Hand-over after the visit to a university robotics department.

They want a small two-legged humanoid robot for teaching and research: no head, 23 driven joints (six a leg, five an arm, one at the waist). Students run their own balance software on it, on board. We expect to sell 50 a year to such labs.

What they need:
- Stand on one leg with the knee bent 45°, and hold a two-legged squat with the knees at 90°.
- Travel: hip 110° forward and 40° back; knee 125°; ankle 30° in pitch and 25° in roll, either way; waist 150° either way.
- Hold 1 kg at the end of each arm, straight out, at least 380 mm from the shoulder. Their tools fit six M3 screws on a 27 mm circle with two 3 mm pins.
- Run a one-hour class at 500 W average. Their chargers are 48 V with XT60 plugs.
- Weigh 42 kg at most, and stand in a bay 600 by 600 mm and 1.3 m high. Smooth floor, dry and indoors.
- Hang from their hoist, which has hooks of 6 mm wire: 180 N at each lifting point. A hand grip at the back must take 360 N upward.
- A stop control that cuts the drives but leaves the computer running. Releasing it must not restart anything.
- The lab does its own repairs, battery changes included. It has hand tools, a small press, a pillar drill and ordinary measuring tools.

Price aim: 25,000 euros. Any tooling has to pay for itself within the first year's 50.

On our side, we have a general machine shop with welding and sheet-metal work. Regular suppliers do castings, forgings, mouldings, extrusions, printed parts, rubber and foam, heat treatment, grinding, coatings and circuit boards.

**Design reasoning**

**Loads on one leg**

I take 40 kg: an estimated 38 kg of robot and 2 kg in the hands.
- One leg, knee bent 45°: with a 250 mm thigh and a 300 mm shin the knee stands 104 mm off the load line. Without the shin and foot below it, 37.8 × 9.81 × 0.104 = 39 N m.
- Squat at 90°: with the shin leaning 34°, as far as the ankle will go, the knee stands 300 × sin 34° = 168 mm ahead of the ankle. The torso leans forward to balance, and each leg has half the weight, 20 × 9.81 × 0.168 = 33 N m.
- Hip roll on one leg: 40 × 9.81 × 0.0725 = 28 N m.
- Ankle, with the weight at the toe's edge: 40 × 9.81 × 0.1275 = 50 N m, briefly.

**Decisions**

1. **Two sizes of drive.** Nine large actuators (120 × 53 mm, 1.37 kg, 40 N m rated, 120 peak) serve the waist, hips and knees. Fourteen small ones (57 × 57 mm, 375 g, 9 and 27 N m) serve the arms and ankles. Small drives everywhere fail at the knee, 27 against 39 N m. Large ones in the arms add 10 × 0.995 = 10 kg, which breaks the 42 kg limit. Each has its driver and encoders inside, so a lab swaps a whole unit.

2. **Hip axes that lean 30°.** The yaw axis leans forward at the top, so the roll actuator sits behind and above the hip. The thigh swings 53° back before it meets that actuator. With upright axes the same parts would meet at 53 − 30 = 23°, and the brief asks 40°. The controller stops at 50° back and 130° forward.

3. **One cradle, used four times.** A milled connector bolts to one output and holds the next actuator between two clamp rings. The same three pieces serve yaw-to-roll and roll-to-pitch in both legs. Separate brackets would mean more programs and fixtures for the same 50 robots.

4. **A thrust bearing at each large output.** The actuator's own crossed-roller bearing is only 50 × 66 mm. A 60 × 85 needle thrust bearing between mounting and link backs the joint further out. It helps only if its gap is right, so a steel spacer behind it comes in 21 grades from 1.80 to 2.20 mm. The nearest grade leaves 0.01 mm at most. The price is a gauging step at every rebuild.

5. **Thigh and shin from solid 6061-T6.** Castings need four handed patterns and still need every bore machined, which 50 sets don't repay. The thigh is 80 mm wide, with 3 mm walls and 2.5 mm diagonal ribs. Its neck passes outboard of the hip. I estimate 107 MPa there at the roll drive's peak, still to be tested. Two lugs stop the shin just past −11° and 143°.

6. **An ankle worked by two rods.** One small drive straight on the pitch axis gives 27 N m against 50. Two large ones weigh 2.7 kg low on the leg. Two small ones in the shin weigh 0.75 kg and share both axes: 2 × 27 = 54 N m in pitch with equal 27 mm levers, and 54 × 43/27 = 86 N m in roll. A rod sees 27/0.027 = 1000 N in mid-travel. Toward the ends, crank and rod come nearer to a line and the same torque would push harder, so the controller must cut it there to keep to 1000 N. Its 8 × 6 mm section carries 21 MPa, and the 180 mm rod buckles at π² × 71,000 × 144/180² = 3.1 kN. Shared travel is the drawback: at full pitch only 9° of roll remain.

7. **A waist over a leaning pelvis.** The waist must stand upright on a pelvis tilted 30°. A 6 mm plate, bent twice, makes the deck and both legs of a bridge. Milled, it would start as a block of over 2.5 litres. It is 5052-H32, which takes the 9 mm bend better than 6061-T6. A bent gap varies, so a graded spacer fills it behind. A 130 × 165 × 18 ball bearing round the actuator takes the torso's tipping. Its balls run on about 147 mm, 2.5 times the mean diameter of the actuator's bearing.

8. **A torso built round the battery.** 48 V × 15 Ah = 720 Wh; a 10 Ah pack gives 480 and misses the hour. Chest and back are 8 mm plates, joined by the floor, two braces and two shoulder plates; a deck ties the shoulder plates together. The pack slides out to the left when that brace is off. A printed tray above it carries the computer, relay and power board.

9. **Arms from four repeated pieces.** Mount, bracket, sleeve and cap occur twice in each arm: sixteen pieces of four types. The reach is 433 mm. The shoulder needs 1 × 9.81 × 0.433 = 4.2 N m for the load and about 2.2 × 9.81 × 0.19 = 4.1 for the arm, 8.3 against 9 rated. The cap repeats the small actuator's hole pattern, which is also the lab's tool pattern.

10. **Four cable chains and a relay that holds itself.** Separate leads would put thirteen drive cables across the waist. Daisy chains of power and CAN put two there, plus one USB lead. They hang in a 500 mm loop; half a turn each way takes an estimated 435. The start button closes the relay, and the stop button breaks its coil. The computer has its own supply ahead of the relay. A resistor burns off braking energy above 57 V.

**Making**
- Milled 6061-T6, anodised: pelvis, sensor shelf, connectors, rings, legs, ankle caps and roll connectors, battery floor, chest, back and shoulder plates.
- Milled 7075-T6: cranks, rods, sole plates and levers, arm mounts and brackets.
- Turned: arm sleeves and caps, waist bearing seat; in 42CrMo4, ankle crosses, rod studs and rod spacers.
- Laser-cut: bridge, braces, deck, clamps, shims and spacers. The bridge is drilled after bending.
- Cut from sheet: rubber treads, foam pads. Printed in PA12: board tray. Bent rod: handle. Welded, once designed: spreader frame and bay stand. From the circuit-board supplier, to our layout: power board.
- Bought: actuators, bearings, bushes, battery, computer, inertial unit, relay, brake resistor and thermostat, buttons, plugs, eye bolts, clips, screws and dowels.

**Assembly**
1. Yaw actuators into the pelvis tray, then the lid.
2. Inertial unit, waist actuator, bearing and battery floor onto the bridge; bridge onto the pelvis; gauge and fit its spacer.
3. Each leg downward, gauging for each thrust spacer and shim: connector, actuator with its rear ring and shim, front ring, twice; then thigh, and the shin with its foot already on.
4. Back plate, battery, tray with boards, chest, braces, shoulder plates, deck.
5. On each shoulder the mount and the roll actuator, then the rest of the arm as one unit; then looms, stop test and joint zeroing on the hoist.

**Check**
The model that follows doesn't yet have the changes called for below. Its release waits for the fall catch, the waist and hip stops, the spreader frame, the bay stand, the weighing, the costing and the labs' answers on ankle and shoulder.
- 23 joints: met. Own software on board: an 8 GB computer and an inertial unit are fitted; their speed is to be tested.
- One-leg stance: not shown, as 39 against 40 N m is too close on an estimated mass. The robot has to be weighed and the sum redone; above 40 the knee needs a stronger drive. Heating to be tested.
- Squat: met on torque, 33 against 40 N m; heating to be tested. A 34° lean takes the ankle to the end of its pitch, with none left for balance. At 25° it keeps 9°, and the hips, 100 mm behind the ankles, bear 20 × 9.81 × 0.1 = 20 N m each.
- Hip 130°/50°, knee 143°, waist 180°: met. The waist and hips have no hard stops, only the controller's limits, which are gone once the drives are cut. Stops that protect the looms and hip parts have to be worked out.
- Ankle: 34° and 29° each alone, met; both together, missed. Its full torque is there only near mid-travel. We have to ask the labs whether 9° of roll at full pitch will do; more would take a new rod linkage.
- 1 kg at 433 mm: not yet shown straight ahead, with only 8% in hand on a guessed arm mass; the arm's weight and centre have to be measured. The load's own centre may lie (9 − 4.1)/9.81 = 0.50 m from the shoulder at most. Straight out sideways: missed, as the shoulder stops at 57°. We have to ask the labs whether they need it; if so, the roll must reach 90°, and mount, bracket and looms have to be worked out again.
- Tool pattern: met. Screws alone would let a tool with 3.4 mm holes shift 0.2 mm either way, so two pins place it: the same 3 × 8 mm dowels as at the elbow, pressed 4 mm into the cap and standing 4 mm proud.
- One hour at 500 W: met on nominal capacity. The 48 V XT60 charging lead: met.
- Mass: I estimate 37.6 kg with screws and looms, 3.8 over my own budget of 33.76 but under 42; to be weighed.
- Bay: about 0.50 m wide and 0.37 deep with looms, 1.14 m to the charging plug: met in size. Standing there: missed. With its drives off the robot can't keep upright, so we must supply a stand that holds it by the eyes within the 1.3 m; its frame, and the way into it from the hoist, have to be worked out.
- Grip: 360 × 66/2 = 11,900 N mm on each leg of the 20 mm handle, about 15 MPa, where 6061-T4 yields at 110 or more: met in the rod; its mounting to be proof-loaded. At 37.6 kg the robot weighs 369 N, so a full lift belongs on the hoist.
- Lifting points: four M4 eyes with 8.5 mm openings, which take the 6 mm hooks, 180/8.8 = 20 MPa in an upright pull. Slanting ropes would bend them, so they need a spreader frame with a rope straight above each eye, which we must supply with each robot. Until then hanging from the hoist is missed: the frame's tubes and ropes have to be worked out, also for the jolt of a fall; deck to be proof-loaded.
- Stop: met by the circuit, to be tested. Catching the stopped robot: missed. The drives have no brakes, so a stopped robot folds; it needs the hoist. It must hang there on slack ropes whenever the drives are live, and the eyes and deck, sized for a steady pull, have to be worked out for the jolt of catching it at a tilt; stronger ones add weight at the top.
- Dry indoor use: met; the thrust bearings run open and would not stand dirt or water.
- Lab repairs: hand tools, the small press and gauges suffice, to be tried; a battery change means fourteen screws, a new cable tie and new foam strips, and a new large actuator means gauging again, with the spacer grades at hand.
- Price: not costed; parts and labour have to be priced against the 25,000 euros, and fixtures against the first 50 robots. Two drive sizes, repeated hip and arm pieces, the bent bridge and the absence of moulds serve it.
- Peak torque and top speed are not available together: a leg's supply gives 15 A lasting and 30 A briefly.

design.py (build123d, millimetres) builds the pieces and their assembly, and ends with product, the parts list, where each made piece names the folder of its shop programs. Its other words: bodies: what moves as one, the first standing still; joins: how the copies of a body hold; joints: a tree, each at 0 in the pose drawn; stops: copies that meet at the end of a range; loops: pins that close a linkage; couples: gears, screws, belts and cables; cables: drawn only; order: each copy with the way it comes from, and how far; show: about six seconds of the product at work; yearly: how many are made in a year; spec: the ratings, loads, sizes and flows of such a product; drives: what moves each axis; tools: tool points with their payload; balances: it walks, flies, swims or balances. Part 1 of 4:

FILE: design.py
"""Headless 23-axis research biped. x is the robot's left, -y is forward, z is up."""

import functools
import math
from collections import defaultdict

from build123d import *


# Skeleton, standing straight
ANKLE_Z, SHIN, THIGH = 48, 300, 250
KNEE_Z = ANKLE_Z + SHIN
HIP_Z = KNEE_Z + THIGH
HIP_X, HIP_TILT, HIP_STEP = 72.5, 30, 71  # HIP_STEP: from one output face to the next actuator's axis
LEG_OUT = 21  # from a leg's middle plane to its output faces
WAIST_Z, SHOULDER_Z, DECK_Z = 830, 1034, 1069

RANGE = {"waist": (-180, 180), "hip yaw": (-11, 57), "hip roll": (-11, 57), "hip pitch": (-130, 50), "knee": (-11, 143), "ankle pitch": (-34, 34), "ankle roll": (-29, 29),
         "shoulder pitch": (-90, 90), "shoulder roll": (-14, 57), "shoulder yaw": (-90, 90), "elbow pitch": (-124, 0), "elbow yaw": (-90, 90)}
ANGLE = {"hip yaw": (7, 14), "hip roll": (-6.5, -7), "hip pitch": (1.5, 3.5), "knee": (0, 0), "ankle pitch": (1, 1), "ankle roll": (4, 3),
         "shoulder pitch": (16, 10), "shoulder roll": (4, 0), "shoulder yaw": (19, 2), "elbow pitch": (-37, -13), "elbow yaw": (-34, -14)}

LIFT = 6.7

# Screws and fits
PITCH = {3: 0.5, 4: 0.7, 5: 0.8, 8: 1.25}
CLEAR = {3: 3.4, 4: 4.5, 5: 5.5, 8: 9}
COUNTERBORE = {3: 6, 4: 7.5, 5: 9}
COUNTERSINK = {3: 6.75, 4: 9}  # for ISO 10642
HEAD = {3: (5.5, 2.5), 4: (7, 3), 5: (8.5, 4), 8: (13, 6)}  # ISO 4762: head, key
LEAD_IN, PILOT_PLAY, PIN_PLAY, SEAT_GRIP = 0.5, 0.06, 0.03, 0.03
RIM_CHAMFER = 1  # round the chest's recesses and the legs' windows
FRAME_DOWEL_D, FRAME_DOWEL_L = 4, 12
R_SMALL, R_POCKET, R_DEEP, R_BLEND = 3, 3.5, 4.5, 7  # inside corners for cutters of 5, 6, 8 and 12

# Large actuator: z = 0 is its front face, and the output looks along +z
BIG_D, BIG_L, BIG_COVER_D, BIG_COVER_L, BIG_SEAM = 120, 38, 92, 10, 30
BIG_PILOT_D, BIG_PILOT_L, BIG_FLANGE_D, OUT = 80, 3, 56, 5
BIG_MOUNT_PCD, BIG_MOUNT_N, BIG_OUT_PCD, BIG_PIN_PCD, BIG_PIN_D = 108, 10, 40, 48, 4
BIG_SOCKET_R, BIG_PLUG, PLUG_IN, PLUG_GRIP = 35, (6, 16, 14), 4, 0.04
LOOM_D, HOOD = 8, 9  # a sleeved power and CAN cable, and the moulded hood that grips it at each plug
BIG_SEAT_D, BIG_WINDOW_D = 120.2, 92.3
THRUST_ID, THRUST_OD, THRUST_L, THRUST_WASHER_T = 60, 85, 5, 1  # AXK 6085 between two AS 6085 washers
THRUST_SPACER_ID, THRUST_SPACER_T, THRUST_RECESS_D, THRUST_RECESS = 60.5, OUT - BIG_PILOT_L, 85.2, 2.3
BOSS_D, BOSS_LIP = 59.9, 1.5

# Small actuator, likewise
SMALL_D, SMALL_L, SMALL_PILOT_D, SMALL_PILOT_L, SMALL_FLANGE_D = 57, 52, 38, 2, 35
SMALL_MOUNT_PCD, SMALL_OUT_PCD, SMALL_PIN_D, SMALL_PLATE, SMALL_BOSS, SMALL_CENTRE_D = 50, 27, 3, 4, 3, 14
SMALL_SOCKET_Z, SMALL_PLUG = -47, (13, 5, 17)

# Pelvis: z along the hip yaw axes, z = 0 at their output faces
PELVIS_R, PELVIS_SPLIT, PELVIS_SEAM, PELVIS_H, PELVIS_EDGE = 68, 32, 0.3, 53, 3
NOTCH_W, NOTCH_Y, LID_STEP_Y, LID_STEP_Z = 70, 64, 52, 42
PELVIS_BORE_D, PELVIS_POCKET = 128, [(0, 17), (28, 51), (-28, 51)]
PELVIS_PANEL_X, PELVIS_PANEL_Z = 42, (24, 43)
YAW_SOCKETS, LID_CLIP = 252, (50.5, 18)  # the clip's radius and angle behind the outer side
BRIDGE_T, BRIDGE_W, BRIDGE_R, BRIDGE_BEND, BRIDGE_REAR_END = 6, 60, 65, 9, 0
BRIDGE_FRONT_SCREWS = [(x, z) for z in (6, 15, 37, 46) for x in (-20, -10, 0, 10, 20)]
BRIDGE_REAR_SCREWS = [(x, z) for z in (6, 26) for x in (-24, -16, 16, 24)]  # the looms pass between them
BRIDGE_GAP, BRIDGE_DOWELS, BRIDGE_DOWEL_IN, BRIDGE_DOWEL_HOLE = 4, [(-15, 26), (15, 26)], 8.5, 4.1  # behind the pelvis; in the front leg
BRIDGE_SEAM_W, BRIDGE_SEAM_DEPTH, BRIDGE_SEAM_END = 0.8, 0.3, 80
ZIGZAG = [(-22, 71), (-11, 77), (0, 71), (11, 77), (22, 71)]
SHELF_W, SHELF_L, SHELF_LOW, SHELF_HIGH = 56, 38, 62, 86
IMU, IMU_EARS, IMU_AT = (26, 24, 12), 34, 20

# Waist: deep-groove bearing 61826
WAIST_ID, WAIST_OD, WAIST_L, SEAT_COLLAR_D, SEAT_COLLAR_L = 130, 165, 18, 136, 2  # bore and collar
CLAMP_D, CLAMP_T, CLAMP_NIP = 20, 4, 0.1  # the discs that pinch the outer ring

# Hip connector and clamp rings
RING_R, RING_FRONT_T, RING_EDGE, RING_SKIRT = 64, 11, 2, 6
SADDLE_R, SADDLE_BASE, SADDLE_HALF, SADDLE_FOOT, SADDLE_HORN, SADDLE_RISE, SADDLE_TOP = 60.5, 9.5, 43, 45, 53, 17.5, 32
TIE_R, TIE_ANGLES, TIE_L, TIE_HEAD_Z = 67, (-44, -34.5, 34.5, 44), 45, 0.5
SHIM_T, FOOT_GAP, CRADLE_DOWEL_R, CRADLE_DOWEL_IN = 0.5, 0.2, 71.5, 7
RING_CLIPS = [(55, 9), (26, 45)]  # for the looms to and from a hip roll actuator

# Thigh and shin: z outward, y up, origin on the upper axis
HUB_R, HUB_OUT, HUB_EDGE, HUB_RECESS_D, HUB_RECESS, HUB_CENTRE_D, HUB_GRIP = 44, 41, 3, 68, 3, 16, 12
NECK_IN, NECK_FILLET, SADDLE_LIP, LIP_RUN_OUT = LEG_OUT + THRUST_L, 4, 4, 0.2
THIGH_W, THIGH_IN, THIGH_SADDLE_R, THIGH_SLOPE = 80, -21, 80, (-103, -123)
THIGH_WALL, THIGH_RIB, THIGH_WEB, THIGH_CROSSES, THIGH_CELL = 3, 2.5, 3, (-106, -163), 57
THIGH_WINDOW, THIGH_WINDOW_DEPTH = [(-92, 4), (-78, 30), (-105, 30), (-117, 18), (-117, 4)], 22
THIGH_NECK_FLOOR = 5  # between the neck's pocket and the windows under it
THIGH_NECK_POCKET, SHIN_NECK_POCKET = (64, -98, HUB_OUT - THIGH_WINDOW[1][1] - THIGH_NECK_FLOOR), (52, -62, 10)  # width, lower end and depth
THIGH_PANEL_HOLES = [(y, z) for y in (-142, -172) for z in (-9, 9)]
THIGH_RING_HOLE = (220, -9)  # angle and height
THIGH_CLIP = (36, -191)  # on the inner face, next to the knee's plug, so that all the loom's slack serves the hip
STOP_R, STOP_D, STOP_H, STOP_SPARE, KNEE_PHASE = 58, 10, 10, 1, 12  # knee stops
SHIN_W, SHIN_IN, SHIN_SADDLE_R, SHIN_SLOPE, SHIN_TAPER, SHIN_THIN = 66, -23, 68, (-66, -84), (-208, -234), -225
SHIN_LOW_W, FORK_IN, FORK_OUT, FORK_END, FORK_ROOF = 30, 13, 19, 15, (-268, -260)
SHIN_BORE_D, SHIN_WINDOW, SHIN_WINDOW_Z, SHIN_HOLLOW = 57.4, (28, 17), 3, 30
SHIN_BAY_W, SHIN_BAY_DEPTH, SHIN_RIB = 54, 14, 2.5
SHIN_LATTICE = [[(-229, -17), (-229, 17), (-253, 0)], [(-233, 16), (-264, 16), (-256, 2)], [(-233, -16), (-264, -16), (-256, -2)]]

# Ankle and foot
# Pitch and roll share the cranks' travel: each has its whole range alone, and 9 degrees of roll are left at full pitch.
# The cranks' stops end every combination, at 30 degrees of roll at most, while crank and rod are still 30 degrees from a line
LONG_ROD, SHORT_ROD, CRANK, ROD_X = 180, 110, 27, 43
CRANK_HUB_R, CRANK_T, LUG_R = 19, 9, 7
CRANK_RISE, CRANK_FALL, CRANK_STOP_R, CRANK_STOP_D, CRANK_STOP_H = 51, 54, 27.5, 8, 7
ROD_T, ROD_W, ROD_EYE_R, ROD_LIP, ROD_LIP_D = 6, 8, 11, 0.9, 14.8
GE8_BORE, GE8_OD, GE8_BALL, GE8_BALL_W, GE8_RING_W = 8, 16, 13, 8, 5
STUD_BORE, STUD_D, STUD_L, STUD_FOOT_D, STUD_SPIGOT, STUD_SLEEVE = 5.1, 7.96, 9, 14, 2, 5.8
NECK_D, NECK_R, NECK_FLARE, SPACER_L, SPACER_SLEEVE, STUD_EDGE = 7, 1, 25, 7.2, 1.8, 0.3
BUSH_ID, BUSH_OD, BUSH_L, BUSH_FLANGE_D, BUSH_FLANGE = 10, 12, 7, 18, 1  # flanged bush to ISO 3547
GE8_SEAT_D, DOWEL_SEAT_D = GE8_OD - SEAT_GRIP, SMALL_PIN_D - SEAT_GRIP
CROSS_D, CROSS_L, CROSS_SPAN, CROSS_SHANK, JOURNAL_D, ANKLE_PIN_L = 28, 24, 26, 15, 9.98, 40
PITCH_END_PLAY, ROLL_END_PLAY = 0.05, 0.1  # a side, between the cross and its bushes' flanges
CAP_W, CAP_T, CAP_SCREWS, CAP_RELIEF = 28, 2.5, 20, (16, 1.2)
POST_R, POST_T, POST_BASE, POST_SCREWS, POST_HOLE = 12.5, 10, 32, 18, 14
TREAD_T, SOLE_T, SOLE_W, HEEL, TOE, TOE_W, BALL_OF_FOOT, SOLE_EDGE, SOLE_RIM, SOLE_RECESS = 12, 6, 70, 76, -126, 50, -68, 3, 7, 2
SOLE_TOP = TREAD_T + SOLE_T
TREAD_MARGIN = 1.5
TREAD_HOLE_D = 8.5  # lets the key reach each screw of the sole
LEVER_T, LEVER_IN, LEVER_BASE, LEVER_NOTCH = 9, -16, 5, 14
LEVER_OUT = ROD_X - STUD_L
LEVER_SCREWS = {10: [(-8, -15), (-8, 15)], 12: [(LEVER_OUT - LEVER_T / 2, -12), (LEVER_OUT - LEVER_T / 2, 12)]}  # by screw length

# Torso: plate heights count from the floor's underside
FLOOR_Z, FLOOR_T, FLOOR_POCKET, FLOOR_LUG, FLOOR_PAD_D = WAIST_Z + 1, 14, 4, 20, 152
TORSO_H, TORSO_LOW, TORSO_HIGH, TORSO_IN, PLATE_T, SIDE_T, TORSO_FLARE = DECK_Z - FLOOR_Z, 73, 120, 60, 8, 4, (110, 159)
TORSO_OUT, EDGE_Y = TORSO_IN + PLATE_T, TORSO_IN + PLATE_T / 2
CHEST_RECESS = 3
CHEST_EYE = [(12, 214), (102, 214), (102, 166), (63, 118)], [(28, 204), (92, 204), (92, 168), (65, 138)]  # recess, opening
CHEST_DIAMOND = [(0, 199), (48, 114), (0, 33), (-48, 114)], [(0, 175), (34, 114), (0, 56), (-34, 114)]
CHEST_TRIANGLE = [(53, 89), (53, 17), (9, 17)]
PANEL_HOLES = [(106, 226), (57, 226), (33, 226), (17, 226), (0, 207), (106, 152), (42, 138)]
PLATE_POCKET, CHEST_POCKET_TOP, BACK_POCKET_TOP = (120, 11), 150, 136  # width and lower end
FLOOR_WELLS = [(x, y) for x in (-50, 50) for y in (-34, 34)], 24
FLOOR_SCREWS, FLOOR_SCREW_H = [20 * k for k in range(-3, 4)], 4
BRACE_H, BRACE_SCREWS, BRACE_HOLES = 86, [15 + 10 * k for k in range(7)], [(52, 8), (52, 80)]
BRACE_WINDOWS = [[(-44, 77), (44, 77), (0, 50)], [(-44, 11), (44, 11), (0, 38)], [(56, 74), (11, 44), (56, 14)], [(-56, 74), (-11, 44), (-56, 14)]]
SHOULDER_LOW, SHOULDER_SCREWS, SHOULDER_SLOT = 172, [182 + 11 * k for k in range(5)], (46, 10, 46)  # slot: place, width, length
DECK_T, DECK_OPENING, DECK_SCREWS, EYE_AT = 6, (190, 100), (-42, -12, 12, 42), (110, 31)
BATTERY, BATTERY_R = (138, 108, 140), 8
PAD_SHEET, PAD_T, BRACE_PAD, BRACE_PAD_H = 6, 4, (100, 8), 81  # foam as cut and as squeezed
BATTERY_PAD, BATTERY_PAD_Y, TRAY_RAMP = (90, 6), 40, (6, 2.5)
TRAY_Z = FLOOR_Z + FLOOR_T - FLOOR_POCKET + BATTERY[2] + PAD_T
TRAY_W, TRAY_H, TRAY_FLOOR, TRAY_RIM, TRAY_SCREW_X, TRAY_POST_D = 140, 8, 3, 3, 32, 8
BATTERY_LEADS, TRAY_NOTCH = [(61, -20), (57, 8)], (51, -28, 16)  # main and charging lead; their notch: inner side, front, rear
COMPUTER, COMPUTER_Y, COMPUTER_HOLES, COMPUTER_LIFT = (56, 85), 14, [(x, y) for x in (-24.5, 24.5) for y in (39, -19)], 9
BOARD, BOARD_T, BOARD_HOLES, BOARD_LIFT = (100, 75), 1.6, [(x, y) for x in (-46, 46) for y in (-33.5, 33.5)], 52
USB_NOSE, USB_BODY, USB_PORTS, USB_H = (12, 4.5, 10), (16, 22, 14), (0, 18), 9  # USB-A, angled upward
BUS_SOCKETS = {"right arm": (-31, -31), "right leg": (-10.5, -31), "left leg": (10.5, -31), "left arm": (31, -31)}  # XT30 (2+2)
MAIN_SOCKETS, MAIN_PLUG, MAIN_PITCH, SOCKET_H = {"battery": (24, -11), "relay": (-24, -11)}, (10, 21, 20), 11, 11  # XT90
BUS_PINS, BUS_PIN_HOLE, MAIN_PIN_HOLE, LEAD_PIN_HOLES, FUSE_PEG_HOLE = (-5.5, -0.5), 1.9, 6, {"Brake": 1.8, "Supply": 1.7}, 2.4
CHARGING_PLUG = (8, 16, 16)  # XT60
# No plug fits another's socket. Place, plug, pins, pitch and kind
SIGNAL_SOCKETS = {"Coil": ((-44.5, -22), (4.1, 5.8, 8), 2, 2.5, "JST XH 2-pin"), "Button": ((-44.5, 2), (4.1, 10.8, 8), 4, 2.5, "JST XH 4-pin"),
                  "Brake": ((-44.5, 19), (3.6, 8.6, 12), 2, 5, "XT30"), "Supply": ((-32, 31), (6.9, 6.3, 12), 2, 3.96, "JST VH 2-pin"),
                  "Hub": ((45, 23.5), (2.9, 8.3, 7), 4, 2, "JST PH 4-pin")}
SIGNAL_SOCKET_H = 7  # one height for all
RELAY, RELAY_AT, RELAY_EARS = (28, 30, 34), (-50, 0), 40
RESISTOR, RESISTOR_FEET, RESISTOR_LUGS, RESISTOR_AT = (27, 14, 14), (18.3, 19.8), 46, (44, 190)  # 25 W in an aluminium case
THERMOSTAT, THERMOSTAT_TAB, THERMOSTAT_HOLE, THERMOSTAT_LEADS = (10, 15.5, 4.5), (6.5, 1.3), 2.8, (5, 4)  # TO-220, on the resistor's foot; the leads' pitch and length
HANDLE_D, HANDLE_SPAN, HANDLE_OUT, HANDLE_BEND, HANDLE_H = 20, 132, 66, 36, 220  # 112 by 56 clear for the hand
BUTTONS, BUTTON_D, BUTTON_L = {"Stop": (95, 196), "Start": (-95, 180)}, 16, 26
BACK_SKIN, BACK_BAYS, BACK_BAY_H, BACK_BAY_L = 2.5, {-95: 30, 0: 52, 95: 30}, 196, 66  # place and width of each bay
GROMMET_H, GROMMET_BORE, GROMMET_HOLE, GROMMET_D, GROMMET_LIP = 184, 26, 32, 36, 2  # the cables leave the back below the handle
CLIPS, CLIP_WALL = {"Cable clip": (17, 12, 16, 3, 4), "Loom clip": (LOOM_D, 9, 9, 2, 3)}, 1.5  # bore, width, reach, tab and screw
BACK_CLIP, BRIDGE_CLIP = (-16, 145), (-16, 16)  # at the ends of the waist's cable loop; the lower one keeps the looms under the bearing's clamps
LEAD_D, STRAP, STRAP_H = 5, (1, 3.6), 42  # the charging lead and its tie

# Arms
MOUNT_R, MOUNT_W, MOUNT_T, MOUNT_REACH, MOUNT_OFFSET, MOUNT_CORNER, FOOT_T = 29.5, 44, 7, 53, 20, 8, 5
BRACKET_R, BRACKET_W, BRACKET_T, BRACKET_REACH, BRACKET_CORNER, BRACKET_HOLE, ARM_FILLET, HUB_SCREW_GRIP = 21, 38, 9, 52, 10, 33, 3, 6
SLEEVE_D, SLEEVE_BORE, SLEEVE_L, SLEEVE_CHAMFER = 64, 60, 123, 3
SLEEVE_WINDOW, SLEEVE_WINDOW_Z, SLEEVE_SLOT, SLEEVE_VENT_Z, SLEEVE_SIDES = (13, 22), -18, (18, 7), -39, 8
END_L, END_D, END_PLUG_D, END_PLUG_L, END_BORE, END_WALL, END_SCREWS = 10, 47, 59.9, 26, 50, 5, (12, 20)  # plug and hollow
UPPER_ARM_CLOCKING = (60, 0)

# Pieces that are made in grades of thickness: thinnest, thickest, step, and the gap that is gauged at assembly to pick the nearest
GRADED = {"Thrust spacer": (1.8, 2.2, 0.02, "depth micrometer: from the output face down to the pilot, plus from the hub's seat down to the top washer of the bearing laid on it"),
          "Cradle shim": (0.3, 0.6, 0.1, "caliper: the saddle's length, less the actuator's and the depth of the front ring's skirt"),
          "Bridge spacer": (3.5, 4.5, 0.1, "gauge blocks: between the pelvis and the rear leg, with the front leg screwed tight")}

DOWN, UP = (Align.CENTER, Align.CENTER, Align.MAX), (Align.CENTER, Align.CENTER, Align.MIN)
FLIP = Rot(180, 0, 0)
SUB = Mode.SUBTRACT


def polar(r, angle):
    return r * math.cos(math.radians(angle)), r * math.sin(math.radians(angle))


def bolt_circle(pcd, count, phase=0):
    return [polar(pcd / 2, phase + 360 * k / count) for k in range(count)]


def both_sides(points):
    return [points, [(-x, y) for x, y in points]]


def grades(piece):
    thinnest, thickest, step, _ = GRADED[piece]
    return [round(thinnest + k * step, 2) for k in range(round((thickest - thinnest) / step) + 1)]


def facing(origin, z, x):
    return Plane(origin, x_dir=x, z_dir=z).location


BIG_MOUNT = bolt_circle(BIG_MOUNT_PCD, BIG_MOUNT_N)
BIG_OUT, BIG_PINS = bolt_circle(BIG_OUT_PCD, 6), bolt_circle(BIG_PIN_PCD, 2, 90)
SMALL_MOUNT = bolt_circle(SMALL_MOUNT_PCD, 6)
SMALL_OUT, SMALL_PINS = bolt_circle(SMALL_OUT_PCD, 6), bolt_circle(SMALL_OUT_PCD, 2, 90)
TIES = [polar(TIE_R, a - 90) for a in TIE_ANGLES]
CRADLE_DOWELS = [polar(CRADLE_DOWEL_R, sum(pair) / 2 - 90) for pair in (TIE_ANGLES[:2], TIE_ANGLES[2:])]
WAIST_MOUNT = [p for p in BIG_MOUNT if abs(p[0]) > BRIDGE_W / 2 or p[1] > 0]  # the bridge's front leg covers the other two
CAP_HOLES = [(x * CAP_SCREWS / 2, y * CAP_SCREWS / 2) for x in (-1, 1) for y in (-1, 1)]
BIG_FRONT = LEG_OUT - OUT  # a leg actuator's front face
ANKLE_MOTOR_Z = LEG_OUT - SMALL_PLATE
CRANK_X = ANKLE_MOTOR_Z + OUT + CRANK_T + STUD_L  # the rods' upper ends
ANKLE_MOTORS = (LONG_ROD - SHIN, SHORT_ROD - SHIN)
CRANK_TOUCH = math.degrees(math.acos((CRANK_HUB_R - LUG_R) / CRANK))  # where a crank's flank leaves its hub
YAW_AXIS, ROLL_AXIS = Vector(0, *polar(1, 90 + HIP_TILT)), Vector(0, *polar(1, 180 + HIP_TILT))
YAW_OUTPUT = Vector(0, 0, HIP_Z) - ROLL_AXIS * (HIP_STEP + LEG_OUT) + YAW_AXIS * HIP_STEP
PELVIS = Pos(YAW_OUTPUT) * Rot(HIP_TILT, 0, 0)
BRIDGE_Z = WAIST_Z - OUT - BIG_L - BRIDGE_T  # underside of the bridge's deck
SHELF = PELVIS * Pos(0, -NOTCH_Y, SHELF_HIGH) * Rot(-HIP_TILT, 0, 0)


def on_pelvis(y, z):
    """A point of the pelvis' middle plane, seen from the underside of the bridge's deck."""
    p = (PELVIS * Pos(0, y, z)).position
    return p.Y, p.Z - BRIDGE_Z


def bridge_corner(y):
    """Where the plane y of the pelvis meets the underside of the bridge's deck."""
    foot_y, foot_z = on_pelvis(y, 0)
    return foot_y + foot_z * math.tan(math.radians(HIP_TILT))


# Features that many pieces share. Each cuts into the open part, downward from the places given.

def holes(d, depth, points=((0, 0),), z=0, face=Location()):
    with Locations(*[face * Pos(x, y, z) for x, y in points]):
        Cylinder(d / 2, depth, align=DOWN, mode=SUB)


def tapped(m, depth, points, z=0, face=Location()):
    holes(m, depth, points, z, face)
    holes(m - PITCH[m], depth + 3 * PITCH[m], points, z, face)


def countersunk(m, points, z=0, face=Location()):
    with Locations(*[face * Pos(x, y, z) for x, y in points]):
        Cone(m / 2, COUNTERSINK[m] / 2, (COUNTERSINK[m] - m) / 2, align=DOWN, mode=SUB)


def seat(d, depth, z=0, face=Location()):
    """A bore with a lead-in."""
    holes(d, depth, z=z, face=face)
    with Locations(face * Pos(0, 0, z)):
        Cone(d / 2 - LEAD_IN, d / 2 + LEAD_IN, 2 * LEAD_IN, align=DOWN, mode=SUB)


def outline(points, radius=0):
    """A polygon with rounded corners; radius is one for all, or one for each."""
    with BuildSketch() as sketch:
        with BuildLine():
            Polyline(*points, close=True)
        make_face()
        for (x, y), r in zip(points, radius if isinstance(radius, list) else [radius] * len(points)):
            if r:
                fillet(sketch.vertices().sort_by_distance((x, y, 0))[0], r)
    return sketch.sketch


def milled_cells(sketch, radius, least=200):
    """The larger faces of a sketch, with their corners rounded for a cutter."""
    return Sketch([Face(cell.outer_wire().offset_2d(-radius).offset_2d(radius)) for cell in sketch.faces() if cell.area > least])


def pocket(shape, depth, z=0, face=Location()):
    extrude(face * Pos(0, 0, z) * shape, depth, dir=-Plane(face).z_dir, mode=SUB)


def turned(*points):
    """Revolves a section of (radius, z) about z."""
    revolve(Plane.XZ * outline(points), Axis.Z)


def big_mounting(face, phase=0):
    """Pilot bore, the thrust spacer's recess and ten holes in the 5 mm wall that a large actuator's front face is screwed to."""
    seat(BIG_PILOT_D + PILOT_PLAY, OUT, face=face * FLIP)
    seat(THRUST_RECESS_D, THRUST_RECESS, OUT, face)
    holes(CLEAR[4], OUT, bolt_circle(BIG_MOUNT_PCD, BIG_MOUNT_N, phase), OUT, face)


def big_rear_mounting(face):
    """Opening and ten counterbored holes in a plate as thick as the rear cover; face is its outside."""
    seat(BIG_WINDOW_D, BIG_COVER_L, face=face)
    holes(CLEAR[4], BIG_COVER_L, BIG_MOUNT, face=face)
    holes(COUNTERBORE[4], 4, BIG_MOUNT, face=face)


def big_hub(face, grip, height):
    """The boss that passes through a thrust bearing onto a large output; face is the output's."""
    r = BOSS_D / 2
    revolve(face * (Plane.XZ * outline([(0, -BOSS_LIP), (r - LEAD_IN, -BOSS_LIP), (r, LEAD_IN - BOSS_LIP), (r, THRUST_L), (0, THRUST_L)])), Axis(face))
    seat(BIG_FLANGE_D + PILOT_PLAY, BOSS_LIP, BOSS_LIP, face * FLIP)
    holes(CLEAR[5], height, BIG_OUT, height, face)
    holes(COUNTERBORE[5], height - grip, BIG_OUT, height, face)
    for x, y in BIG_PINS:
        seat(BIG_PIN_D + PIN_PLAY, height, face=face * Pos(x, y) * FLIP)
    holes(HUB_CENTRE_D, height, z=height, face=face)


def small_mounting(face, thickness=SMALL_PLATE):
    seat(SMALL_PILOT_D + PILOT_PLAY, thickness, face=face * FLIP)
    holes(CLEAR[3], thickness, SMALL_MOUNT, thickness, face)
    if thickness > SMALL_PLATE:
        holes(COUNTERBORE[3], thickness - SMALL_PLATE, SMALL_MOUNT, thickness, face)


def small_hub(face, height, grip=None):
    """The boss and holes for a small output; face is the output's."""
    with Locations(face):
        Cylinder(SMALL_FLANGE_D / 2, SMALL_BOSS, align=UP)
    holes(CLEAR[3], height, SMALL_OUT, height, face)
    holes(SMALL_PIN_D + PIN_PLAY, height, SMALL_PINS, height, face)
    holes(SMALL_CENTRE_D, height, z=height, face=face)
    if grip:
        holes(COUNTERBORE[3], height - grip, SMALL_OUT, height, face)


def stud_seat(face, thickness):
    """A rod stud's spigot goes into the recess, and its screw into the thread behind."""
    seat(GE8_BORE, STUD_SPIGOT + STUD_EDGE, face=face)
    holes(5, thickness, face=face)


def outer_edges(part, way):
    """The rim of the part's uppermost (1) or lowest (-1) face."""
    return part.faces().sort_by(Axis.Z)[-1 if way > 0 else 0].outer_wire().edges()


def window_rims(part, axis, *levels):
    """The edges round the openings, other than round holes, in the flat faces at these levels along an axis."""
    faces = [face for face in part.faces().filter_by(axis) if round(face.center().dot(axis.direction), 3) in levels]
    return [edge for face in faces for wire in face.inner_wires() if len(wire.edges()) > 2 for edge in wire.edges()]


# Pelvis and waist

PELVIS_FRONT, PELVIS_REAR = facing((0, -NOTCH_Y, 0), (0, -1, 0), (1, 0, 0)), facing((0, NOTCH_Y, 0), (0, 1, 0), (-1, 0, 0))


def pelvis_plan():
    with BuildSketch() as plan:
        SlotCenterToCenter(2 * HIP_X, 2 * PELVIS_R)
    return plan.sketch


def pelvis_notches():
    """Where the bridge's legs lie."""
    with BuildSketch() as notches:
        with Locations((0, NOTCH_Y + 10), (0, -NOTCH_Y - 10)):
            RectangleRounded(NOTCH_W, 20, R_DEEP)
    return notches.sketch


def pelvis_pockets():
    with BuildSketch() as pockets:
        add([outline(PELVIS_POCKET, R_DEEP), outline([(x, -y) for x, y in PELVIS_POCKET], R_DEEP)])
    return pockets.sketch


def pelvis_panel_holes(z):
    tapped(3, 5, [(-PELVIS_PANEL_X, z), (PELVIS_PANEL_X, z)], PELVIS_R - NOTCH_Y, PELVIS_FRONT)


def make_pelvis_tray():
    with BuildPart() as tray:
        extrude(pelvis_plan(), PELVIS_SPLIT)
        pocket(pelvis_notches(), PELVIS_SPLIT, PELVIS_SPLIT)
        pocket(pelvis_pockets(), PELVIS_SPLIT - OUT, PELVIS_SPLIT)
        for x in (-HIP_X, HIP_X):
            seat(PELVIS_BORE_D, PELVIS_SPLIT - OUT, face=Pos(x, 0, PELVIS_SPLIT))
            big_mounting(Pos(x, 0, OUT) * FLIP)
        tapped(4, 7, [p for p in BRIDGE_FRONT_SCREWS if p[1] < PELVIS_SPLIT], face=PELVIS_FRONT)
        tapped(4, 7, BRIDGE_REAR_SCREWS, face=PELVIS_REAR)
        holes(FRAME_DOWEL_D - SEAT_GRIP, BRIDGE_DOWEL_IN + 1, BRIDGE_DOWELS, face=PELVIS_FRONT)
        pelvis_panel_holes(PELVIS_PANEL_Z[0])
    return tray.part


def lid_clip(way):
    """On the lid's rim, with its loop outward."""
    r, angle = LID_CLIP
    return Pos(way * HIP_X, 0, PELVIS_H) * Rot(0, 0, 90 + way * (angle - 90)) * Pos(r, 0)


def make_pelvis_lid():
    low, ceiling = PELVIS_SPLIT + PELVIS_SEAM, PELVIS_H - BIG_COVER_L
    with BuildPart() as lid:
        extrude(Pos(0, 0, low) * pelvis_plan(), PELVIS_H - low)
        fillet(outer_edges(lid, 1), PELVIS_EDGE)
        pocket(pelvis_notches(), PELVIS_H, PELVIS_H)
        with BuildSketch(mode=Mode.PRIVATE) as step:  # room for the bridge's rear bend
            with Locations((0, LID_STEP_Y + 15)):
                RectangleRounded(NOTCH_W, 30, R_DEEP)
        pocket(step.sketch, PELVIS_H - LID_STEP_Z, PELVIS_H)
        pocket(pelvis_pockets(), ceiling - low - 4, ceiling - 4)
        for x in (-HIP_X, HIP_X):
            seat(PELVIS_BORE_D, ceiling - low, face=Pos(x, 0, low) * FLIP)
            big_rear_mounting(Pos(x, 0, PELVIS_H))
        tapped(4, 7, [p for p in BRIDGE_FRONT_SCREWS if p[1] > PELVIS_SPLIT], face=PELVIS_FRONT)
        pelvis_panel_holes(PELVIS_PANEL_Z[1])
        for way in (-1, 1):
            holes(3, BIG_COVER_L, face=lid_clip(way))
    return lid.part


BRIDGE_REAR_Y = NOTCH_Y + BRIDGE_GAP
BRIDGE_REAR = PELVIS_REAR * Pos(0, 0, BRIDGE_GAP)


def bridge_skin(y, thickness):
    """The corner between the deck and a leg whose inner face is the plane y of the pelvis, so far out from the inside."""
    return bridge_corner(y + math.copysign(thickness, y)) - thickness * math.tan(math.radians(HIP_TILT)), thickness


def make_waist_bridge():
    """One bent plate: the deck under the waist actuator, the pelvis front piece, and a short rear leg. It is drilled after bending."""
    side = [on_pelvis(-NOTCH_Y, 0), bridge_skin(-NOTCH_Y, 0), bridge_skin(BRIDGE_REAR_Y, 0), on_pelvis(BRIDGE_REAR_Y, BRIDGE_REAR_END), on_pelvis(BRIDGE_REAR_Y + BRIDGE_T, BRIDGE_REAR_END),
            bridge_skin(BRIDGE_REAR_Y, BRIDGE_T), bridge_skin(-NOTCH_Y, BRIDGE_T), on_pelvis(-NOTCH_Y - BRIDGE_T, 0)]
    inner, outer = BRIDGE_BEND, BRIDGE_BEND + BRIDGE_T
    deep, proud = [[on_pelvis(-NOTCH_Y - t, BRIDGE_SEAM_END), bridge_skin(-NOTCH_Y, t), (1 - BIG_WINDOW_D / 2, t)] for t in (BRIDGE_T - BRIDGE_SEAM_DEPTH, BRIDGE_T + 1)]
    pelvis = Pos(0, 0, -BRIDGE_Z) * PELVIS
    with BuildPart() as bridge:
        extrude(Plane.YZ * outline(side, [0, inner, inner, 0, 0, outer, outer, 0]), BRIDGE_W / 2, both=True)
        with BuildSketch():
            Circle(BRIDGE_R)
            Rectangle(BRIDGE_W - 2, 2 * BRIDGE_R + 2, mode=SUB)
            Rectangle(2 * BRIDGE_R + 2, 2 * math.sqrt(BRIDGE_R**2 - BRIDGE_W**2 / 4), mode=Mode.INTERSECT)
        extrude(amount=BRIDGE_T)
        extrude(Plane.YZ * outline(deep + proud[::-1], [0, outer - BRIDGE_SEAM_DEPTH, 0, 0, 0, 0]), BRIDGE_SEAM_W / 2, both=True, mode=SUB)
        holes(BIG_WINDOW_D, BRIDGE_T, z=BRIDGE_T)
        holes(CLEAR[4], BRIDGE_T, WAIST_MOUNT, BRIDGE_T)
        holes(CLEAR[4], BRIDGE_T, BRIDGE_FRONT_SCREWS, BRIDGE_T, pelvis * PELVIS_FRONT)
        holes(BRIDGE_DOWEL_HOLE, BRIDGE_T, BRIDGE_DOWELS, BRIDGE_T, pelvis * PELVIS_FRONT)
        holes(CLEAR[3], BRIDGE_T, ZIGZAG, BRIDGE_T, pelvis * PELVIS_FRONT)
        holes(CLEAR[4], BRIDGE_T, BRIDGE_REAR_SCREWS, BRIDGE_T, pelvis * BRIDGE_REAR)
        holes(4, BRIDGE_T, [BRIDGE_CLIP], BRIDGE_T, pelvis * BRIDGE_REAR)
    return bridge.part


def make_bridge_spacer(thickness=BRIDGE_GAP):
    """Its grade fills the gap that the bent rear leg leaves, so that the screws don't spring the bridge"""
    with BuildPart() as spacer:
        with BuildSketch():
            with Locations((0, (BRIDGE_REAR_END + PELVIS_SPLIT) / 2)):
                RectangleRounded(BRIDGE_W, PELVIS_SPLIT - BRIDGE_REAR_END, 2)
        extrude(amount=thickness)
        holes(CLEAR[4], thickness, BRIDGE_REAR_SCREWS, thickness)
    return spacer.part


SHELF_FRONT = SHELF.inverse() * PELVIS * PELVIS_FRONT
IMU_HOLES = [(-IMU_EARS / 2, IMU_AT), (IMU_EARS / 2, IMU_AT)]


def make_sensor_shelf():
    """Level on top, for the inertial unit; its front lies against the bridge."""
    toe = polar(SHELF_HIGH - SHELF_LOW, HIP_TILT - 90)
    with BuildPart() as shelf:
        extrude(Plane.YZ * outline([(0, 0), toe, (SHELF_L, -4), (SHELF_L, 0)]), SHELF_W / 2, both=True)
        tapped(3, 5, ZIGZAG, face=SHELF_FRONT)
        tapped(3, 6, IMU_HOLES)
    return shelf.part


CUP_R, CUP_RIM = (WAIST_ID + SEAT_GRIP) / 2, OUT - WAIST_L - SEAT_COLLAR_L
CUP_SECTION = [(0, OUT), (CUP_R - LEAD_IN, OUT), (CUP_R, OUT - LEAD_IN), (CUP_R, OUT - WAIST_L), (SEAT_COLLAR_D / 2, OUT - WAIST_L), (SEAT_COLLAR_D / 2, CUP_RIM), (0, CUP_RIM)]


def make_waist_bearing_seat():
    """A cup over the waist actuator's front; the bearing's inner ring stands on its collar."""
    with BuildPart() as cup:
        turned(*CUP_SECTION)
        seat(BIG_SEAT_D, -CUP_RIM, face=Pos(0, 0, CUP_RIM) * FLIP)
        big_mounting(Location())
        countersunk(4, BIG_MOUNT, OUT)
    return cup.part


def make_bearing_clamp():
    """Its screw lies flush, so that the turning torso has no head underneath to catch a loom"""
    with BuildPart() as clamp:
        Cylinder(CLAMP_D / 2, CLAMP_T, align=UP)
        holes(CLEAR[4], CLAMP_T, z=CLAMP_T)
        countersunk(4, [(0, 0)], CLAMP_T)
    return clamp.part


def make_thrust_spacer(thickness=THRUST_SPACER_T):
    """Stands on an actuator's pilot and backs the fixed thrust washer. It is ground on both faces, and its grade is within 0.01 of the joint's gap"""
    with BuildPart() as spacer:
        ring(THRUST_SPACER_ID, THRUST_OD, 0, thickness)
    return spacer.part


# Hip

SADDLE_ENDS = BIG_FRONT - BIG_L - SHIM_T, BIG_FRONT - RING_SKIRT
NEXT_AXIS = facing((0, 0, HIP_STEP), (1, 0, 0), (0, 1, 0))  # the cradled actuator, in the connector's frame


def make_hip_connector():
    """Bolts to one actuator's output (z) and cradles the next one (x)."""
    rear, front = SADDLE_ENDS
    horn = [(SADDLE_FOOT, SADDLE_BASE), (SADDLE_HORN, SADDLE_RISE), (SADDLE_HORN, SADDLE_TOP)]
    base = [(-SADDLE_HALF, -SADDLE_HALF), (0, -SADDLE_HALF), (0, SADDLE_HALF), (-SADDLE_HALF, SADDLE_HALF)]
    with BuildPart() as connector:
        extrude(Plane.YZ.offset(rear) * outline(horn + [(-y, z) for y, z in horn[::-1]]), front - rear, dir=(1, 0, 0))
        holes(2 * SADDLE_R, front - rear, z=front, face=NEXT_AXIS)
        heel = SADDLE_HALF + rear
        with BuildSketch(Plane.XY.offset(THRUST_L)):  # backs the whole thrust washer
            add(outline(base, [heel, 0, 0, heel]))
            Circle(SADDLE_HALF)
        extrude(amount=SADDLE_BASE - THRUST_L)
        big_hub(Location(), 4, SADDLE_TOP)
        holes(CLEAR[4], front - rear, TIES, front, NEXT_AXIS)
        holes(FRAME_DOWEL_D - SEAT_GRIP, CRADLE_DOWEL_IN + 1, CRADLE_DOWELS, front, NEXT_AXIS)
    return connector.part


def make_cradle_shim(thickness=SHIM_T):
    """Between an actuator and its rear ring. Its grade sets the rings as far apart as the saddle is long"""
    with BuildPart() as shim:
        ring(BIG_WINDOW_D, BIG_D, 0, thickness)
        holes(CLEAR[4], thickness, BIG_MOUNT, thickness)
    return shim.part


def ring_plan():
    """A clamp ring, with the foot that is tied to the connector's saddle."""
    foot, corner = SADDLE_BASE + FOOT_GAP - HIP_STEP, SADDLE_RISE - HIP_STEP
    with BuildSketch() as plan:
        Circle(RING_R)
        add(outline([(-SADDLE_FOOT, foot), (SADDLE_FOOT, foot), (SADDLE_HORN, corner), (SADDLE_HORN, 0), (-SADDLE_HORN, 0), (-SADDLE_HORN, corner)], [6, 6, 6, 0, 0, 6]))
        with Locations((0, foot - 5)):
            Rectangle(2 * RING_R, 10, mode=SUB)
        fillet([v for v in plan.vertices() if abs(math.hypot(v.X, v.Y) - RING_R) < 0.01 and abs(abs(v.X) - SADDLE_HORN) < 0.01], R_BLEND)
    return plan.sketch


def make_front_clamp_ring():
    with BuildPart() as ring:
        extrude(Pos(0, 0, -RING_SKIRT) * ring_plan(), RING_FRONT_T, dir=(0, 0, 1))
        fillet(outer_edges(ring, 1), RING_EDGE)
        holes(BIG_SEAT_D, RING_SKIRT)
        big_mounting(Location())
        holes(CLEAR[4], RING_FRONT_T, TIES, OUT)
        holes(COUNTERBORE[4], OUT - TIE_HEAD_Z, TIES, OUT)
        holes(FRAME_DOWEL_D + PIN_PLAY, RING_FRONT_T, CRADLE_DOWELS, OUT)
    return ring.part


def make_rear_clamp_ring():
    with BuildPart() as ring:
        extrude(ring_plan(), BIG_COVER_L, dir=(0, 0, 1))
        fillet(outer_edges(ring, 1), RING_EDGE)
        big_rear_mounting(Pos(0, 0, BIG_COVER_L))
        holes(4, BIG_COVER_L, TIES, BIG_COVER_L)
        holes(3, BIG_COVER_L, sum(both_sides(RING_CLIPS), []), BIG_COVER_L)
    return ring.part


# Legs; on the left pieces +x is the back

def blended(sketch, radius, centre):
    """The corners of a sketch that lie on a circle about (0, centre)."""
    return [v for v in sketch.vertices() if abs(math.hypot(v.X, v.Y - centre) - radius) < 0.01 and abs(v.Y - centre) > 1 and abs(v.X) > 1]


def neck_slope(start, end, width):
    """Takes the outer side down from the hub's height to the body's."""
    far = -2 * SHIN
    side = [(start, HUB_OUT), (end, LEG_OUT), (far, LEG_OUT), (far, HUB_OUT + 1), (start, HUB_OUT + 1)]
    extrude(Plane.YZ * outline(side, [0, R_BLEND, 0, 0, 0]), width, both=True, mode=SUB)


def leg_hub(body_w, saddle_r, neck_pocket):
    """Room for the link above, and the hub that reaches past it to the output."""
    with BuildSketch(mode=Mode.PRIVATE) as body:
        with Locations((0, -saddle_r)):
            Rectangle(body_w + 2 * LIP_RUN_OUT, 2 * saddle_r)
        Circle(saddle_r, mode=SUB)
        fillet(blended(body, saddle_r, 0), SADDLE_LIP)
    with BuildPart(mode=Mode.PRIVATE) as room:
        with BuildSketch(Plane.XY.offset(NECK_IN)):
            Circle(saddle_r + 4 * SADDLE_LIP)
            add(body.sketch, mode=SUB)
        extrude(amount=-2 * HUB_OUT)
        fillet(outer_edges(room, 1), NECK_FILLET)
    add(room.part, mode=SUB)
    holes(HUB_RECESS_D, HUB_RECESS, z=HUB_OUT)
    big_hub(Pos(0, 0, LEG_OUT), HUB_GRIP, HUB_OUT - LEG_OUT)
    width, end, depth = neck_pocket
    with BuildSketch(mode=Mode.PRIVATE) as dish:
        with Locations((0, end / 2)):
            Rectangle(width, -end)
        Circle(HUB_R - 2, mode=SUB)
        fillet(dish.vertices(), R_DEEP)
    pocket(dish.sketch, depth, HUB_OUT)


def thigh_cells(top):
    """The pockets between the thigh's diagonal ribs, below the height top."""
    width = THIGH_W - 2 * THIGH_WALL
    slope = math.degrees(math.atan2(THIGH_CELL, width))
    with BuildSketch() as cells:
        with Locations((0, (top - THIGH) / 2)):
            Rectangle(width, THIGH + top)
        Circle(THIGH_SADDLE_R + THIGH_WALL, mode=SUB)
        with Locations((0, -THIGH)):
            Circle(RING_R, mode=SUB)
        with Locations(*[Pos(0, y) * Rot(0, 0, a) for y in THIGH_CROSSES for a in (slope, -slope)]):
            Rectangle(2 * THIGH_W, THIGH_RIB, mode=SUB)
    return milled_cells(cells, R_POCKET, 300)


def knee_stops():
    """The two lugs that the shin's neck meets just past its range."""
    spare = math.degrees(math.asin((SHIN_W + STOP_D) / 2 / STOP_R)) + STOP_SPARE
    return [polar(STOP_R, RANGE["knee"][0] - spare - 90), polar(STOP_R, RANGE["knee"][1] + spare - 90)]


@functools.cache
def make_left_thigh():
    knee = Pos(0, -THIGH)
    with BuildPart() as thigh:
        with BuildSketch(Plane.XY.offset(THIGH_IN)) as plan:
            Circle(HUB_R)
            with Locations((0, -THIGH / 2)):
                Rectangle(THIGH_W, THIGH)
            with Locations(knee):
                Circle(RING_R)
            fillet(blended(plan, HUB_R, 0) + blended(plan, RING_R, -THIGH), R_BLEND)
        extrude(amount=HUB_OUT - THIGH_IN)
        fillet(outer_edges(thigh, 1), HUB_EDGE)
        neck_slope(*THIGH_SLOPE, RING_R + 1)
        leg_hub(THIGH_W, THIGH_SADDLE_R, THIGH_NECK_POCKET)
        seat(BIG_SEAT_D, BIG_FRONT - THIGH_IN, face=knee * Pos(0, 0, THIGH_IN) * FLIP)
        big_mounting(knee * Pos(0, 0, BIG_FRONT), KNEE_PHASE)
        with Locations(*[knee * Pos(x, y, LEG_OUT) for x, y in knee_stops()]):
            Cylinder(STOP_D / 2, STOP_H, align=UP)
        pocket(thigh_cells(-THIGH_SADDLE_R + 10), -THIGH_IN - THIGH_WEB / 2, -THIGH_WEB / 2)
        pocket(thigh_cells(THIGH_CROSSES[1] + THIGH_CELL / 2), LEG_OUT - THIGH_WEB / 2, LEG_OUT)
        for x in (THIGH_W / 2, THIGH_WINDOW_DEPTH - THIGH_W / 2):
            pocket(outline(THIGH_WINDOW, R_DEEP), THIGH_WINDOW_DEPTH, x, Plane.YZ.location)
        chamfer(window_rims(thigh, Axis.X, -THIGH_W / 2, THIGH_W / 2), RIM_CHAMFER)
        holes(3, THIGH_WALL, THIGH_PANEL_HOLES, THIGH_WALL - THIGH_W / 2, Plane.YZ.location)  # for the display panels
        holes(3, RING_R - BIG_D / 2 + 1, face=knee * radial(*THIGH_RING_HOLE, RING_R))
        tapped(3, 6, [(0, 0)], face=Pos(*THIGH_CLIP, THIGH_IN) * FLIP)
    return thigh.part


def make_right_thigh():
    with BuildPart() as thigh:
        add(mirror(make_left_thigh(), Plane.YZ, mode=Mode.PRIVATE))
    return thigh.part


def crank_stops():
    """The lugs that the cranks' flanks meet, from the top down; the upper crank points back and the lower one forward."""
    flank = CRANK_TOUCH - math.degrees(math.acos((CRANK_HUB_R + CRANK_STOP_D / 2) / CRANK_STOP_R))
    lugs = polar(CRANK_STOP_R, CRANK_RISE + flank), polar(CRANK_STOP_R, -CRANK_FALL - flank)
    return [(round(way * x, 1), round(motor + y, 1)) for way, motor in zip((1, -1), ANKLE_MOTORS) for x, y in lugs]

@functools.cache
def make_left_shin():
    high, low = SHIN_TAPER
    end, bent = -SHIN - FORK_END, Rot(0, 0, 180 - RANGE["knee"][1]) * Pos(0, -SHIN / 2)
    half = [(SHIN_W / 2, 0), (SHIN_W / 2, high), (SHIN_LOW_W / 2, low), (SHIN_LOW_W / 2, end)]
    with BuildPart() as shin:
        with BuildSketch(Plane.XY.offset(SHIN_IN)) as plan:
            add(outline(half + [(-x, y) for x, y in half[::-1]], [0, 20, 12, 5, 5, 12, 20, 0]))
            Circle(HUB_R)
            fillet(blended(plan, HUB_R, 0), R_BLEND)
        extrude(amount=HUB_OUT - SHIN_IN)
        fillet(outer_edges(shin, 1), HUB_EDGE)
        neck_slope(*SHIN_SLOPE, HUB_R + 1)
        with BuildSketch(Plane.XY.offset(LEG_OUT)):
            with Locations(*crank_stops()):
                Circle(CRANK_STOP_D / 2)
            x, y = crank_stops()[0]
            with Locations((x, y)):  # the top lug runs into the neck
                Rectangle(CRANK_STOP_D, SHIN_SLOPE[0] - y - NECK_FILLET, align=(Align.CENTER, Align.MIN))
        extrude(amount=CRANK_STOP_H)
        with Locations(bent * Pos(0, 0, NECK_IN)):  # room for the thigh with the knee fully bent
            Box(THIGH_W + 2, SHIN, 2 * HUB_OUT, align=DOWN, mode=SUB)
        leg_hub(SHIN_W, SHIN_SADDLE_R, SHIN_NECK_POCKET)
        with BuildSketch(mode=Mode.PRIVATE) as hollow:
            with Locations((0, ANKLE_MOTORS[0] / 2)):
                Rectangle(SHIN_W - 6, -ANKLE_MOTORS[0])
            Circle(SHIN_SADDLE_R + 3, mode=SUB)
            with Locations(bent):
                Rectangle(THIGH_W + 8, SHIN, mode=SUB)
            with Locations((0, ANKLE_MOTORS[0])):
                Circle(SHIN_BORE_D / 2 + 2.5, mode=SUB)
        pocket(milled_cells(hollow, R_DEEP), SHIN_HOLLOW, SHIN_IN + SHIN_HOLLOW)
        for z, way in ((LEG_OUT, 1), (SHIN_IN, -1)):
            taper = [(SHIN_THIN, z), (low, way * FORK_OUT), (end - 1, way * FORK_OUT), (end - 1, z + way), (SHIN_THIN, z + way)]
            extrude(Plane.YZ * outline(taper, [0, 12, 0, 0, 0]), SHIN_W, both=True, mode=SUB)
        eaves, ridge = FORK_ROOF
        gap = [(end - 1, -FORK_IN), (eaves, -FORK_IN), (ridge, 0), (eaves, FORK_IN), (end - 1, FORK_IN)]
        for shape in (outline(gap, [0, R_DEEP, R_DEEP, R_DEEP, 0]), *[outline(cell, R_SMALL) for cell in SHIN_LATTICE]):
            extrude(Plane.YZ * shape, SHIN_W, both=True, mode=SUB)
        bay = (ANKLE_MOTORS[0] - ANKLE_MOTORS[1] - SHIN_RIB) / 2
        with BuildSketch(Plane.XY.offset(SHIN_IN)):
            with Locations((0, ANKLE_MOTORS[0] - bay / 2), (0, ANKLE_MOTORS[1] + bay / 2)):
                RectangleRounded(SHIN_BAY_W, bay, R_DEEP)
        extrude(amount=SHIN_BAY_DEPTH, mode=SUB)
        for y in ANKLE_MOTORS:
            seat(SHIN_BORE_D, ANKLE_MOTOR_Z - SHIN_IN, face=Pos(0, y, SHIN_IN) * FLIP)
            small_mounting(Pos(0, y, ANKLE_MOTOR_Z))
            countersunk(3, SMALL_MOUNT, LEG_OUT, Pos(0, y))
            with BuildSketch(Plane.YZ) as window:
                with Locations((y, SHIN_WINDOW_Z)):
                    RectangleRounded(*SHIN_WINDOW, R_POCKET)
            extrude(amount=SHIN_W, both=True, mode=SUB)
            rim = extrude(Pos(SHIN_W / 2 - RIM_CHAMFER, 0, 0) * window.sketch, RIM_CHAMFER, taper=-45, mode=Mode.PRIVATE)
            add([rim, mirror(rim, Plane.YZ, mode=Mode.PRIVATE)], mode=SUB)
        for face in (Pos(0, -SHIN, FORK_OUT), Pos(0, -SHIN, -FORK_OUT) * FLIP):
            seat(BUSH_OD, FORK_OUT - FORK_IN, FORK_OUT - FORK_IN, face * FLIP)
            holes(3, FORK_OUT - FORK_IN, CAP_HOLES, face=face)
    return shin.part


def make_right_shin():
    with BuildPart() as shin:
        add(mirror(make_left_shin(), Plane.YZ, mode=Mode.PRIVATE))
    return shin.part


def make_crank():
    (hx, hy), (lx, ly) = polar(CRANK_HUB_R, CRANK_TOUCH), polar(LUG_R, CRANK_TOUCH)
    with BuildPart() as crank:
        with BuildSketch():
            with BuildLine():
                ThreePointArc((hx, hy), (-CRANK_HUB_R, 0), (hx, -hy))
                Line((hx, -hy), (CRANK + lx, -ly))
                ThreePointArc((CRANK + lx, -ly), (CRANK + LUG_R, 0), (CRANK + lx, ly))
                Line((CRANK + lx, ly), (hx, hy))
            make_face()
        extrude(amount=CRANK_T)
        small_hub(Location(), CRANK_T, HUB_SCREW_GRIP)
        stud_seat(Pos(CRANK, 0, CRANK_T), CRANK_T)
    return crank.part


def rod(length):
    """Its bearings are pressed in from the inboard side, against a lip; z = 0 is their middle."""
    inboard = GE8_RING_W / 2 + ROD_LIP - ROD_T
    with BuildPart() as link:
        with BuildSketch(Plane.XY.offset(inboard)) as plan:
            with Locations((0, -length / 2)):
                Rectangle(ROD_W, length)
            with Locations((0, 0), (0, -length)):
                Circle(ROD_EYE_R)
            fillet(blended(plan, ROD_EYE_R, 0) + blended(plan, ROD_EYE_R, -length), R_BLEND)
        extrude(amount=ROD_T)
        for y in (0, -length):
            seat(GE8_SEAT_D, ROD_T - ROD_LIP, face=Pos(0, y, inboard) * FLIP)
            holes(ROD_LIP_D, ROD_T, face=Pos(0, y, inboard) * FLIP)
    return link.part


def make_long_rod():
    return rod(LONG_ROD)


def make_short_rod():
    return rod(SHORT_ROD)


def ball_extension(sleeve, foot_d, *beyond):
    """The section of a sleeve in a GE8's bore, the ball's sphere carried on past its face, a neck, and a flare to a foot; z = 0 is the ball's centre.
    A GE8 alone tilts 15 degrees. On the longer sphere its race bears over its whole width to 30, and it has room to 33."""
    r, bore, face, neck = GE8_BALL / 2, STUD_BORE / 2, GE8_BALL_W / 2, NECK_D / 2 + NECK_R
    rise = math.degrees(math.acos(neck / (r + NECK_R)))
    flare = Vector(polar(r + NECK_R, rise)) + Vector(polar(NECK_R, 90 + NECK_FLARE))
    foot = (foot_d / 2, flare.Y + (foot_d / 2 - flare.X) * math.tan(math.radians(NECK_FLARE)))
    edge, low = (math.sqrt(r**2 - face**2), face), face - sleeve
    with BuildSketch(Plane.XZ) as section:
        with BuildLine():
            Polyline(flare, foot, *beyond, (bore, beyond[-1][1]), (bore, low), (STUD_D / 2 - STUD_EDGE, low), (STUD_D / 2, low + STUD_EDGE), (STUD_D / 2, face), edge)
            RadiusArc(edge, polar(r, rise), -r)
            RadiusArc(polar(r, rise), flare, NECK_R)
        make_face()
    return section.sketch


def make_rod_stud():
    """Carries the ball across its centre, on a wide foot that is spigoted into the crank or lever."""
    r, end = STUD_D / 2, STUD_L + STUD_SPIGOT
    with BuildPart() as stud:
        revolve(ball_extension(STUD_SLEEVE, STUD_FOOT_D, (STUD_FOOT_D / 2, STUD_L), (r, STUD_L), (r, end - STUD_EDGE), (r - STUD_EDGE, end)), Axis.Z)
    return stud.part


def make_rod_spacer():
    """Between the ball and the screw's head."""
    with BuildPart() as spacer:
        revolve(ball_extension(SPACER_SLEEVE, HEAD[5][0], (HEAD[5][0] / 2, SPACER_L)), Axis.Z)
    return spacer.part


CROSS_SHOULDER, CROSS_END, CROSS_FLAT = CROSS_SPAN - BUSH_FLANGE - ROLL_END_PLAY, CROSS_SPAN + BUSH_L, FORK_IN - BUSH_FLANGE - PITCH_END_PLAY
CROSS_SECTION = [(CROSS_D / 2, CROSS_L / 2 - 1), (CROSS_D / 2 - 1, CROSS_L / 2), (CROSS_SHANK / 2, CROSS_L / 2), (CROSS_SHANK / 2, CROSS_SHOULDER),
                 (JOURNAL_D / 2, CROSS_SHOULDER), (JOURNAL_D / 2, CROSS_END - LEAD_IN), (JOURNAL_D / 2 - LEAD_IN, CROSS_END), (0, CROSS_END)]
CROSS_UNDERSIDE = facing((0, -CROSS_D / 2, 0), (0, -1, 0), (1, 0, 0))


def make_ankle_cross():
    """Its flats run against the flanges of the fork's bushes. The pitch pin slips through it, and a set screw keeps that from turning."""
    with BuildPart() as cross:
        turned(*[(r, -z) for r, z in CROSS_SECTION[::-1]], *CROSS_SECTION)
        Box(2 * CROSS_FLAT, 2 * CROSS_D, 3 * CROSS_END, mode=Mode.INTERSECT)
        for way in (-1, 1):
            seat(BUSH_ID + PIN_PLAY, CROSS_D, face=facing((way * CROSS_FLAT, 0, 0), (way, 0, 0), (0, 1, 0)))
        holes(4, CROSS_D / 2, face=CROSS_UNDERSIDE)
    return cross.part


def make_ankle_cap():
    with BuildPart() as cap:
        with BuildSketch():
            RectangleRounded(CAP_W, CAP_W, 4)
        extrude(amount=CAP_T)
        holes(*CAP_RELIEF, face=FLIP)  # takes the pin's end, with 0.2 of play
        holes(CLEAR[3], CAP_T, CAP_HOLES, CAP_T)
    return cap.part


POST_H = ANKLE_Z - SOLE_TOP


def make_roll_connector():
    with BuildPart() as post:
        with BuildSketch():
            with BuildLine():
                Polyline((POST_R, 0), (POST_BASE / 2, -POST_H), (-POST_BASE / 2, -POST_H), (-POST_R, 0))
                ThreePointArc((-POST_R, 0), (0, POST_R), (POST_R, 0))
            make_face()
        extrude(amount=POST_T, dir=(0, 0, 1))
        seat(BUSH_OD, POST_T, face=FLIP)
        holes(POST_HOLE, POST_T + BUSH_FLANGE - BUSH_L, z=POST_T)
        tapped(4, 8, [(-POST_SCREWS / 2, POST_T / 2), (POST_SCREWS / 2, POST_T / 2)], face=facing((0, -POST_H, 0), (0, -1, 0), (1, 0, 0)))
    return post.part


def make_sole_lever():
    """Carries the rods' lower ends, outboard (+x) of the ankle."""
    base, inner, outer = CROSS_SPAN - 1, CRANK - LUG_R, CRANK + LUG_R
    half = [(base, 0), (base, LEVER_BASE), (outer, LEVER_NOTCH), (outer, POST_H), (inner, POST_H), (inner, LEVER_NOTCH)]
    radii = [0, R_DEEP, 6, 0, 0, R_DEEP]
    with BuildPart() as lever:
        with BuildSketch(Plane.YZ.offset(LEVER_OUT - LEVER_T)):
            add(outline(half + [(-y, z) for y, z in half[::-1]], radii + radii[::-1]))
            with Locations((-CRANK, POST_H), (CRANK, POST_H)):
                Circle(LUG_R)
        extrude(amount=LEVER_T, dir=(1, 0, 0))
        extrude(outline([(LEVER_IN, -base), (LEVER_OUT - LEVER_T, -base), (LEVER_OUT - LEVER_T, base), (LEVER_IN, base)], [6, 0, 0, 6]), LEVER_BASE, dir=(0, 0, 1))
        for y in (-CRANK, CRANK):
            stud_seat(Plane.YZ.location * Pos(y, POST_H, LEVER_OUT), LEVER_T)
        holes(4, LEVER_BASE, LEVER_SCREWS[10], LEVER_BASE)
        tapped(4, 8, [(x, -y) for x, y in LEVER_SCREWS[12]], face=FLIP)
    return lever.part


def sole_plan(margin=0):
    half = [(SOLE_W / 2, HEEL), (SOLE_W / 2, BALL_OF_FOOT), (TOE_W / 2, TOE)]
    with BuildSketch() as plan:
        add(outline(half + [(-x, y) for x, y in half[::-1]], [22, 150, 24, 24, 150, 22]))
        if margin:
            offset(amount=margin)
    return plan.sketch


POST_HOLES = [(x * POST_SCREWS / 2, y * (CROSS_SPAN + POST_T / 2)) for x in (-1, 1) for y in (-1, 1)]
SOLE_HOLES = POST_HOLES + [(way * x, y) for way in (-1, 1) for points in LEVER_SCREWS.values() for x, y in points]
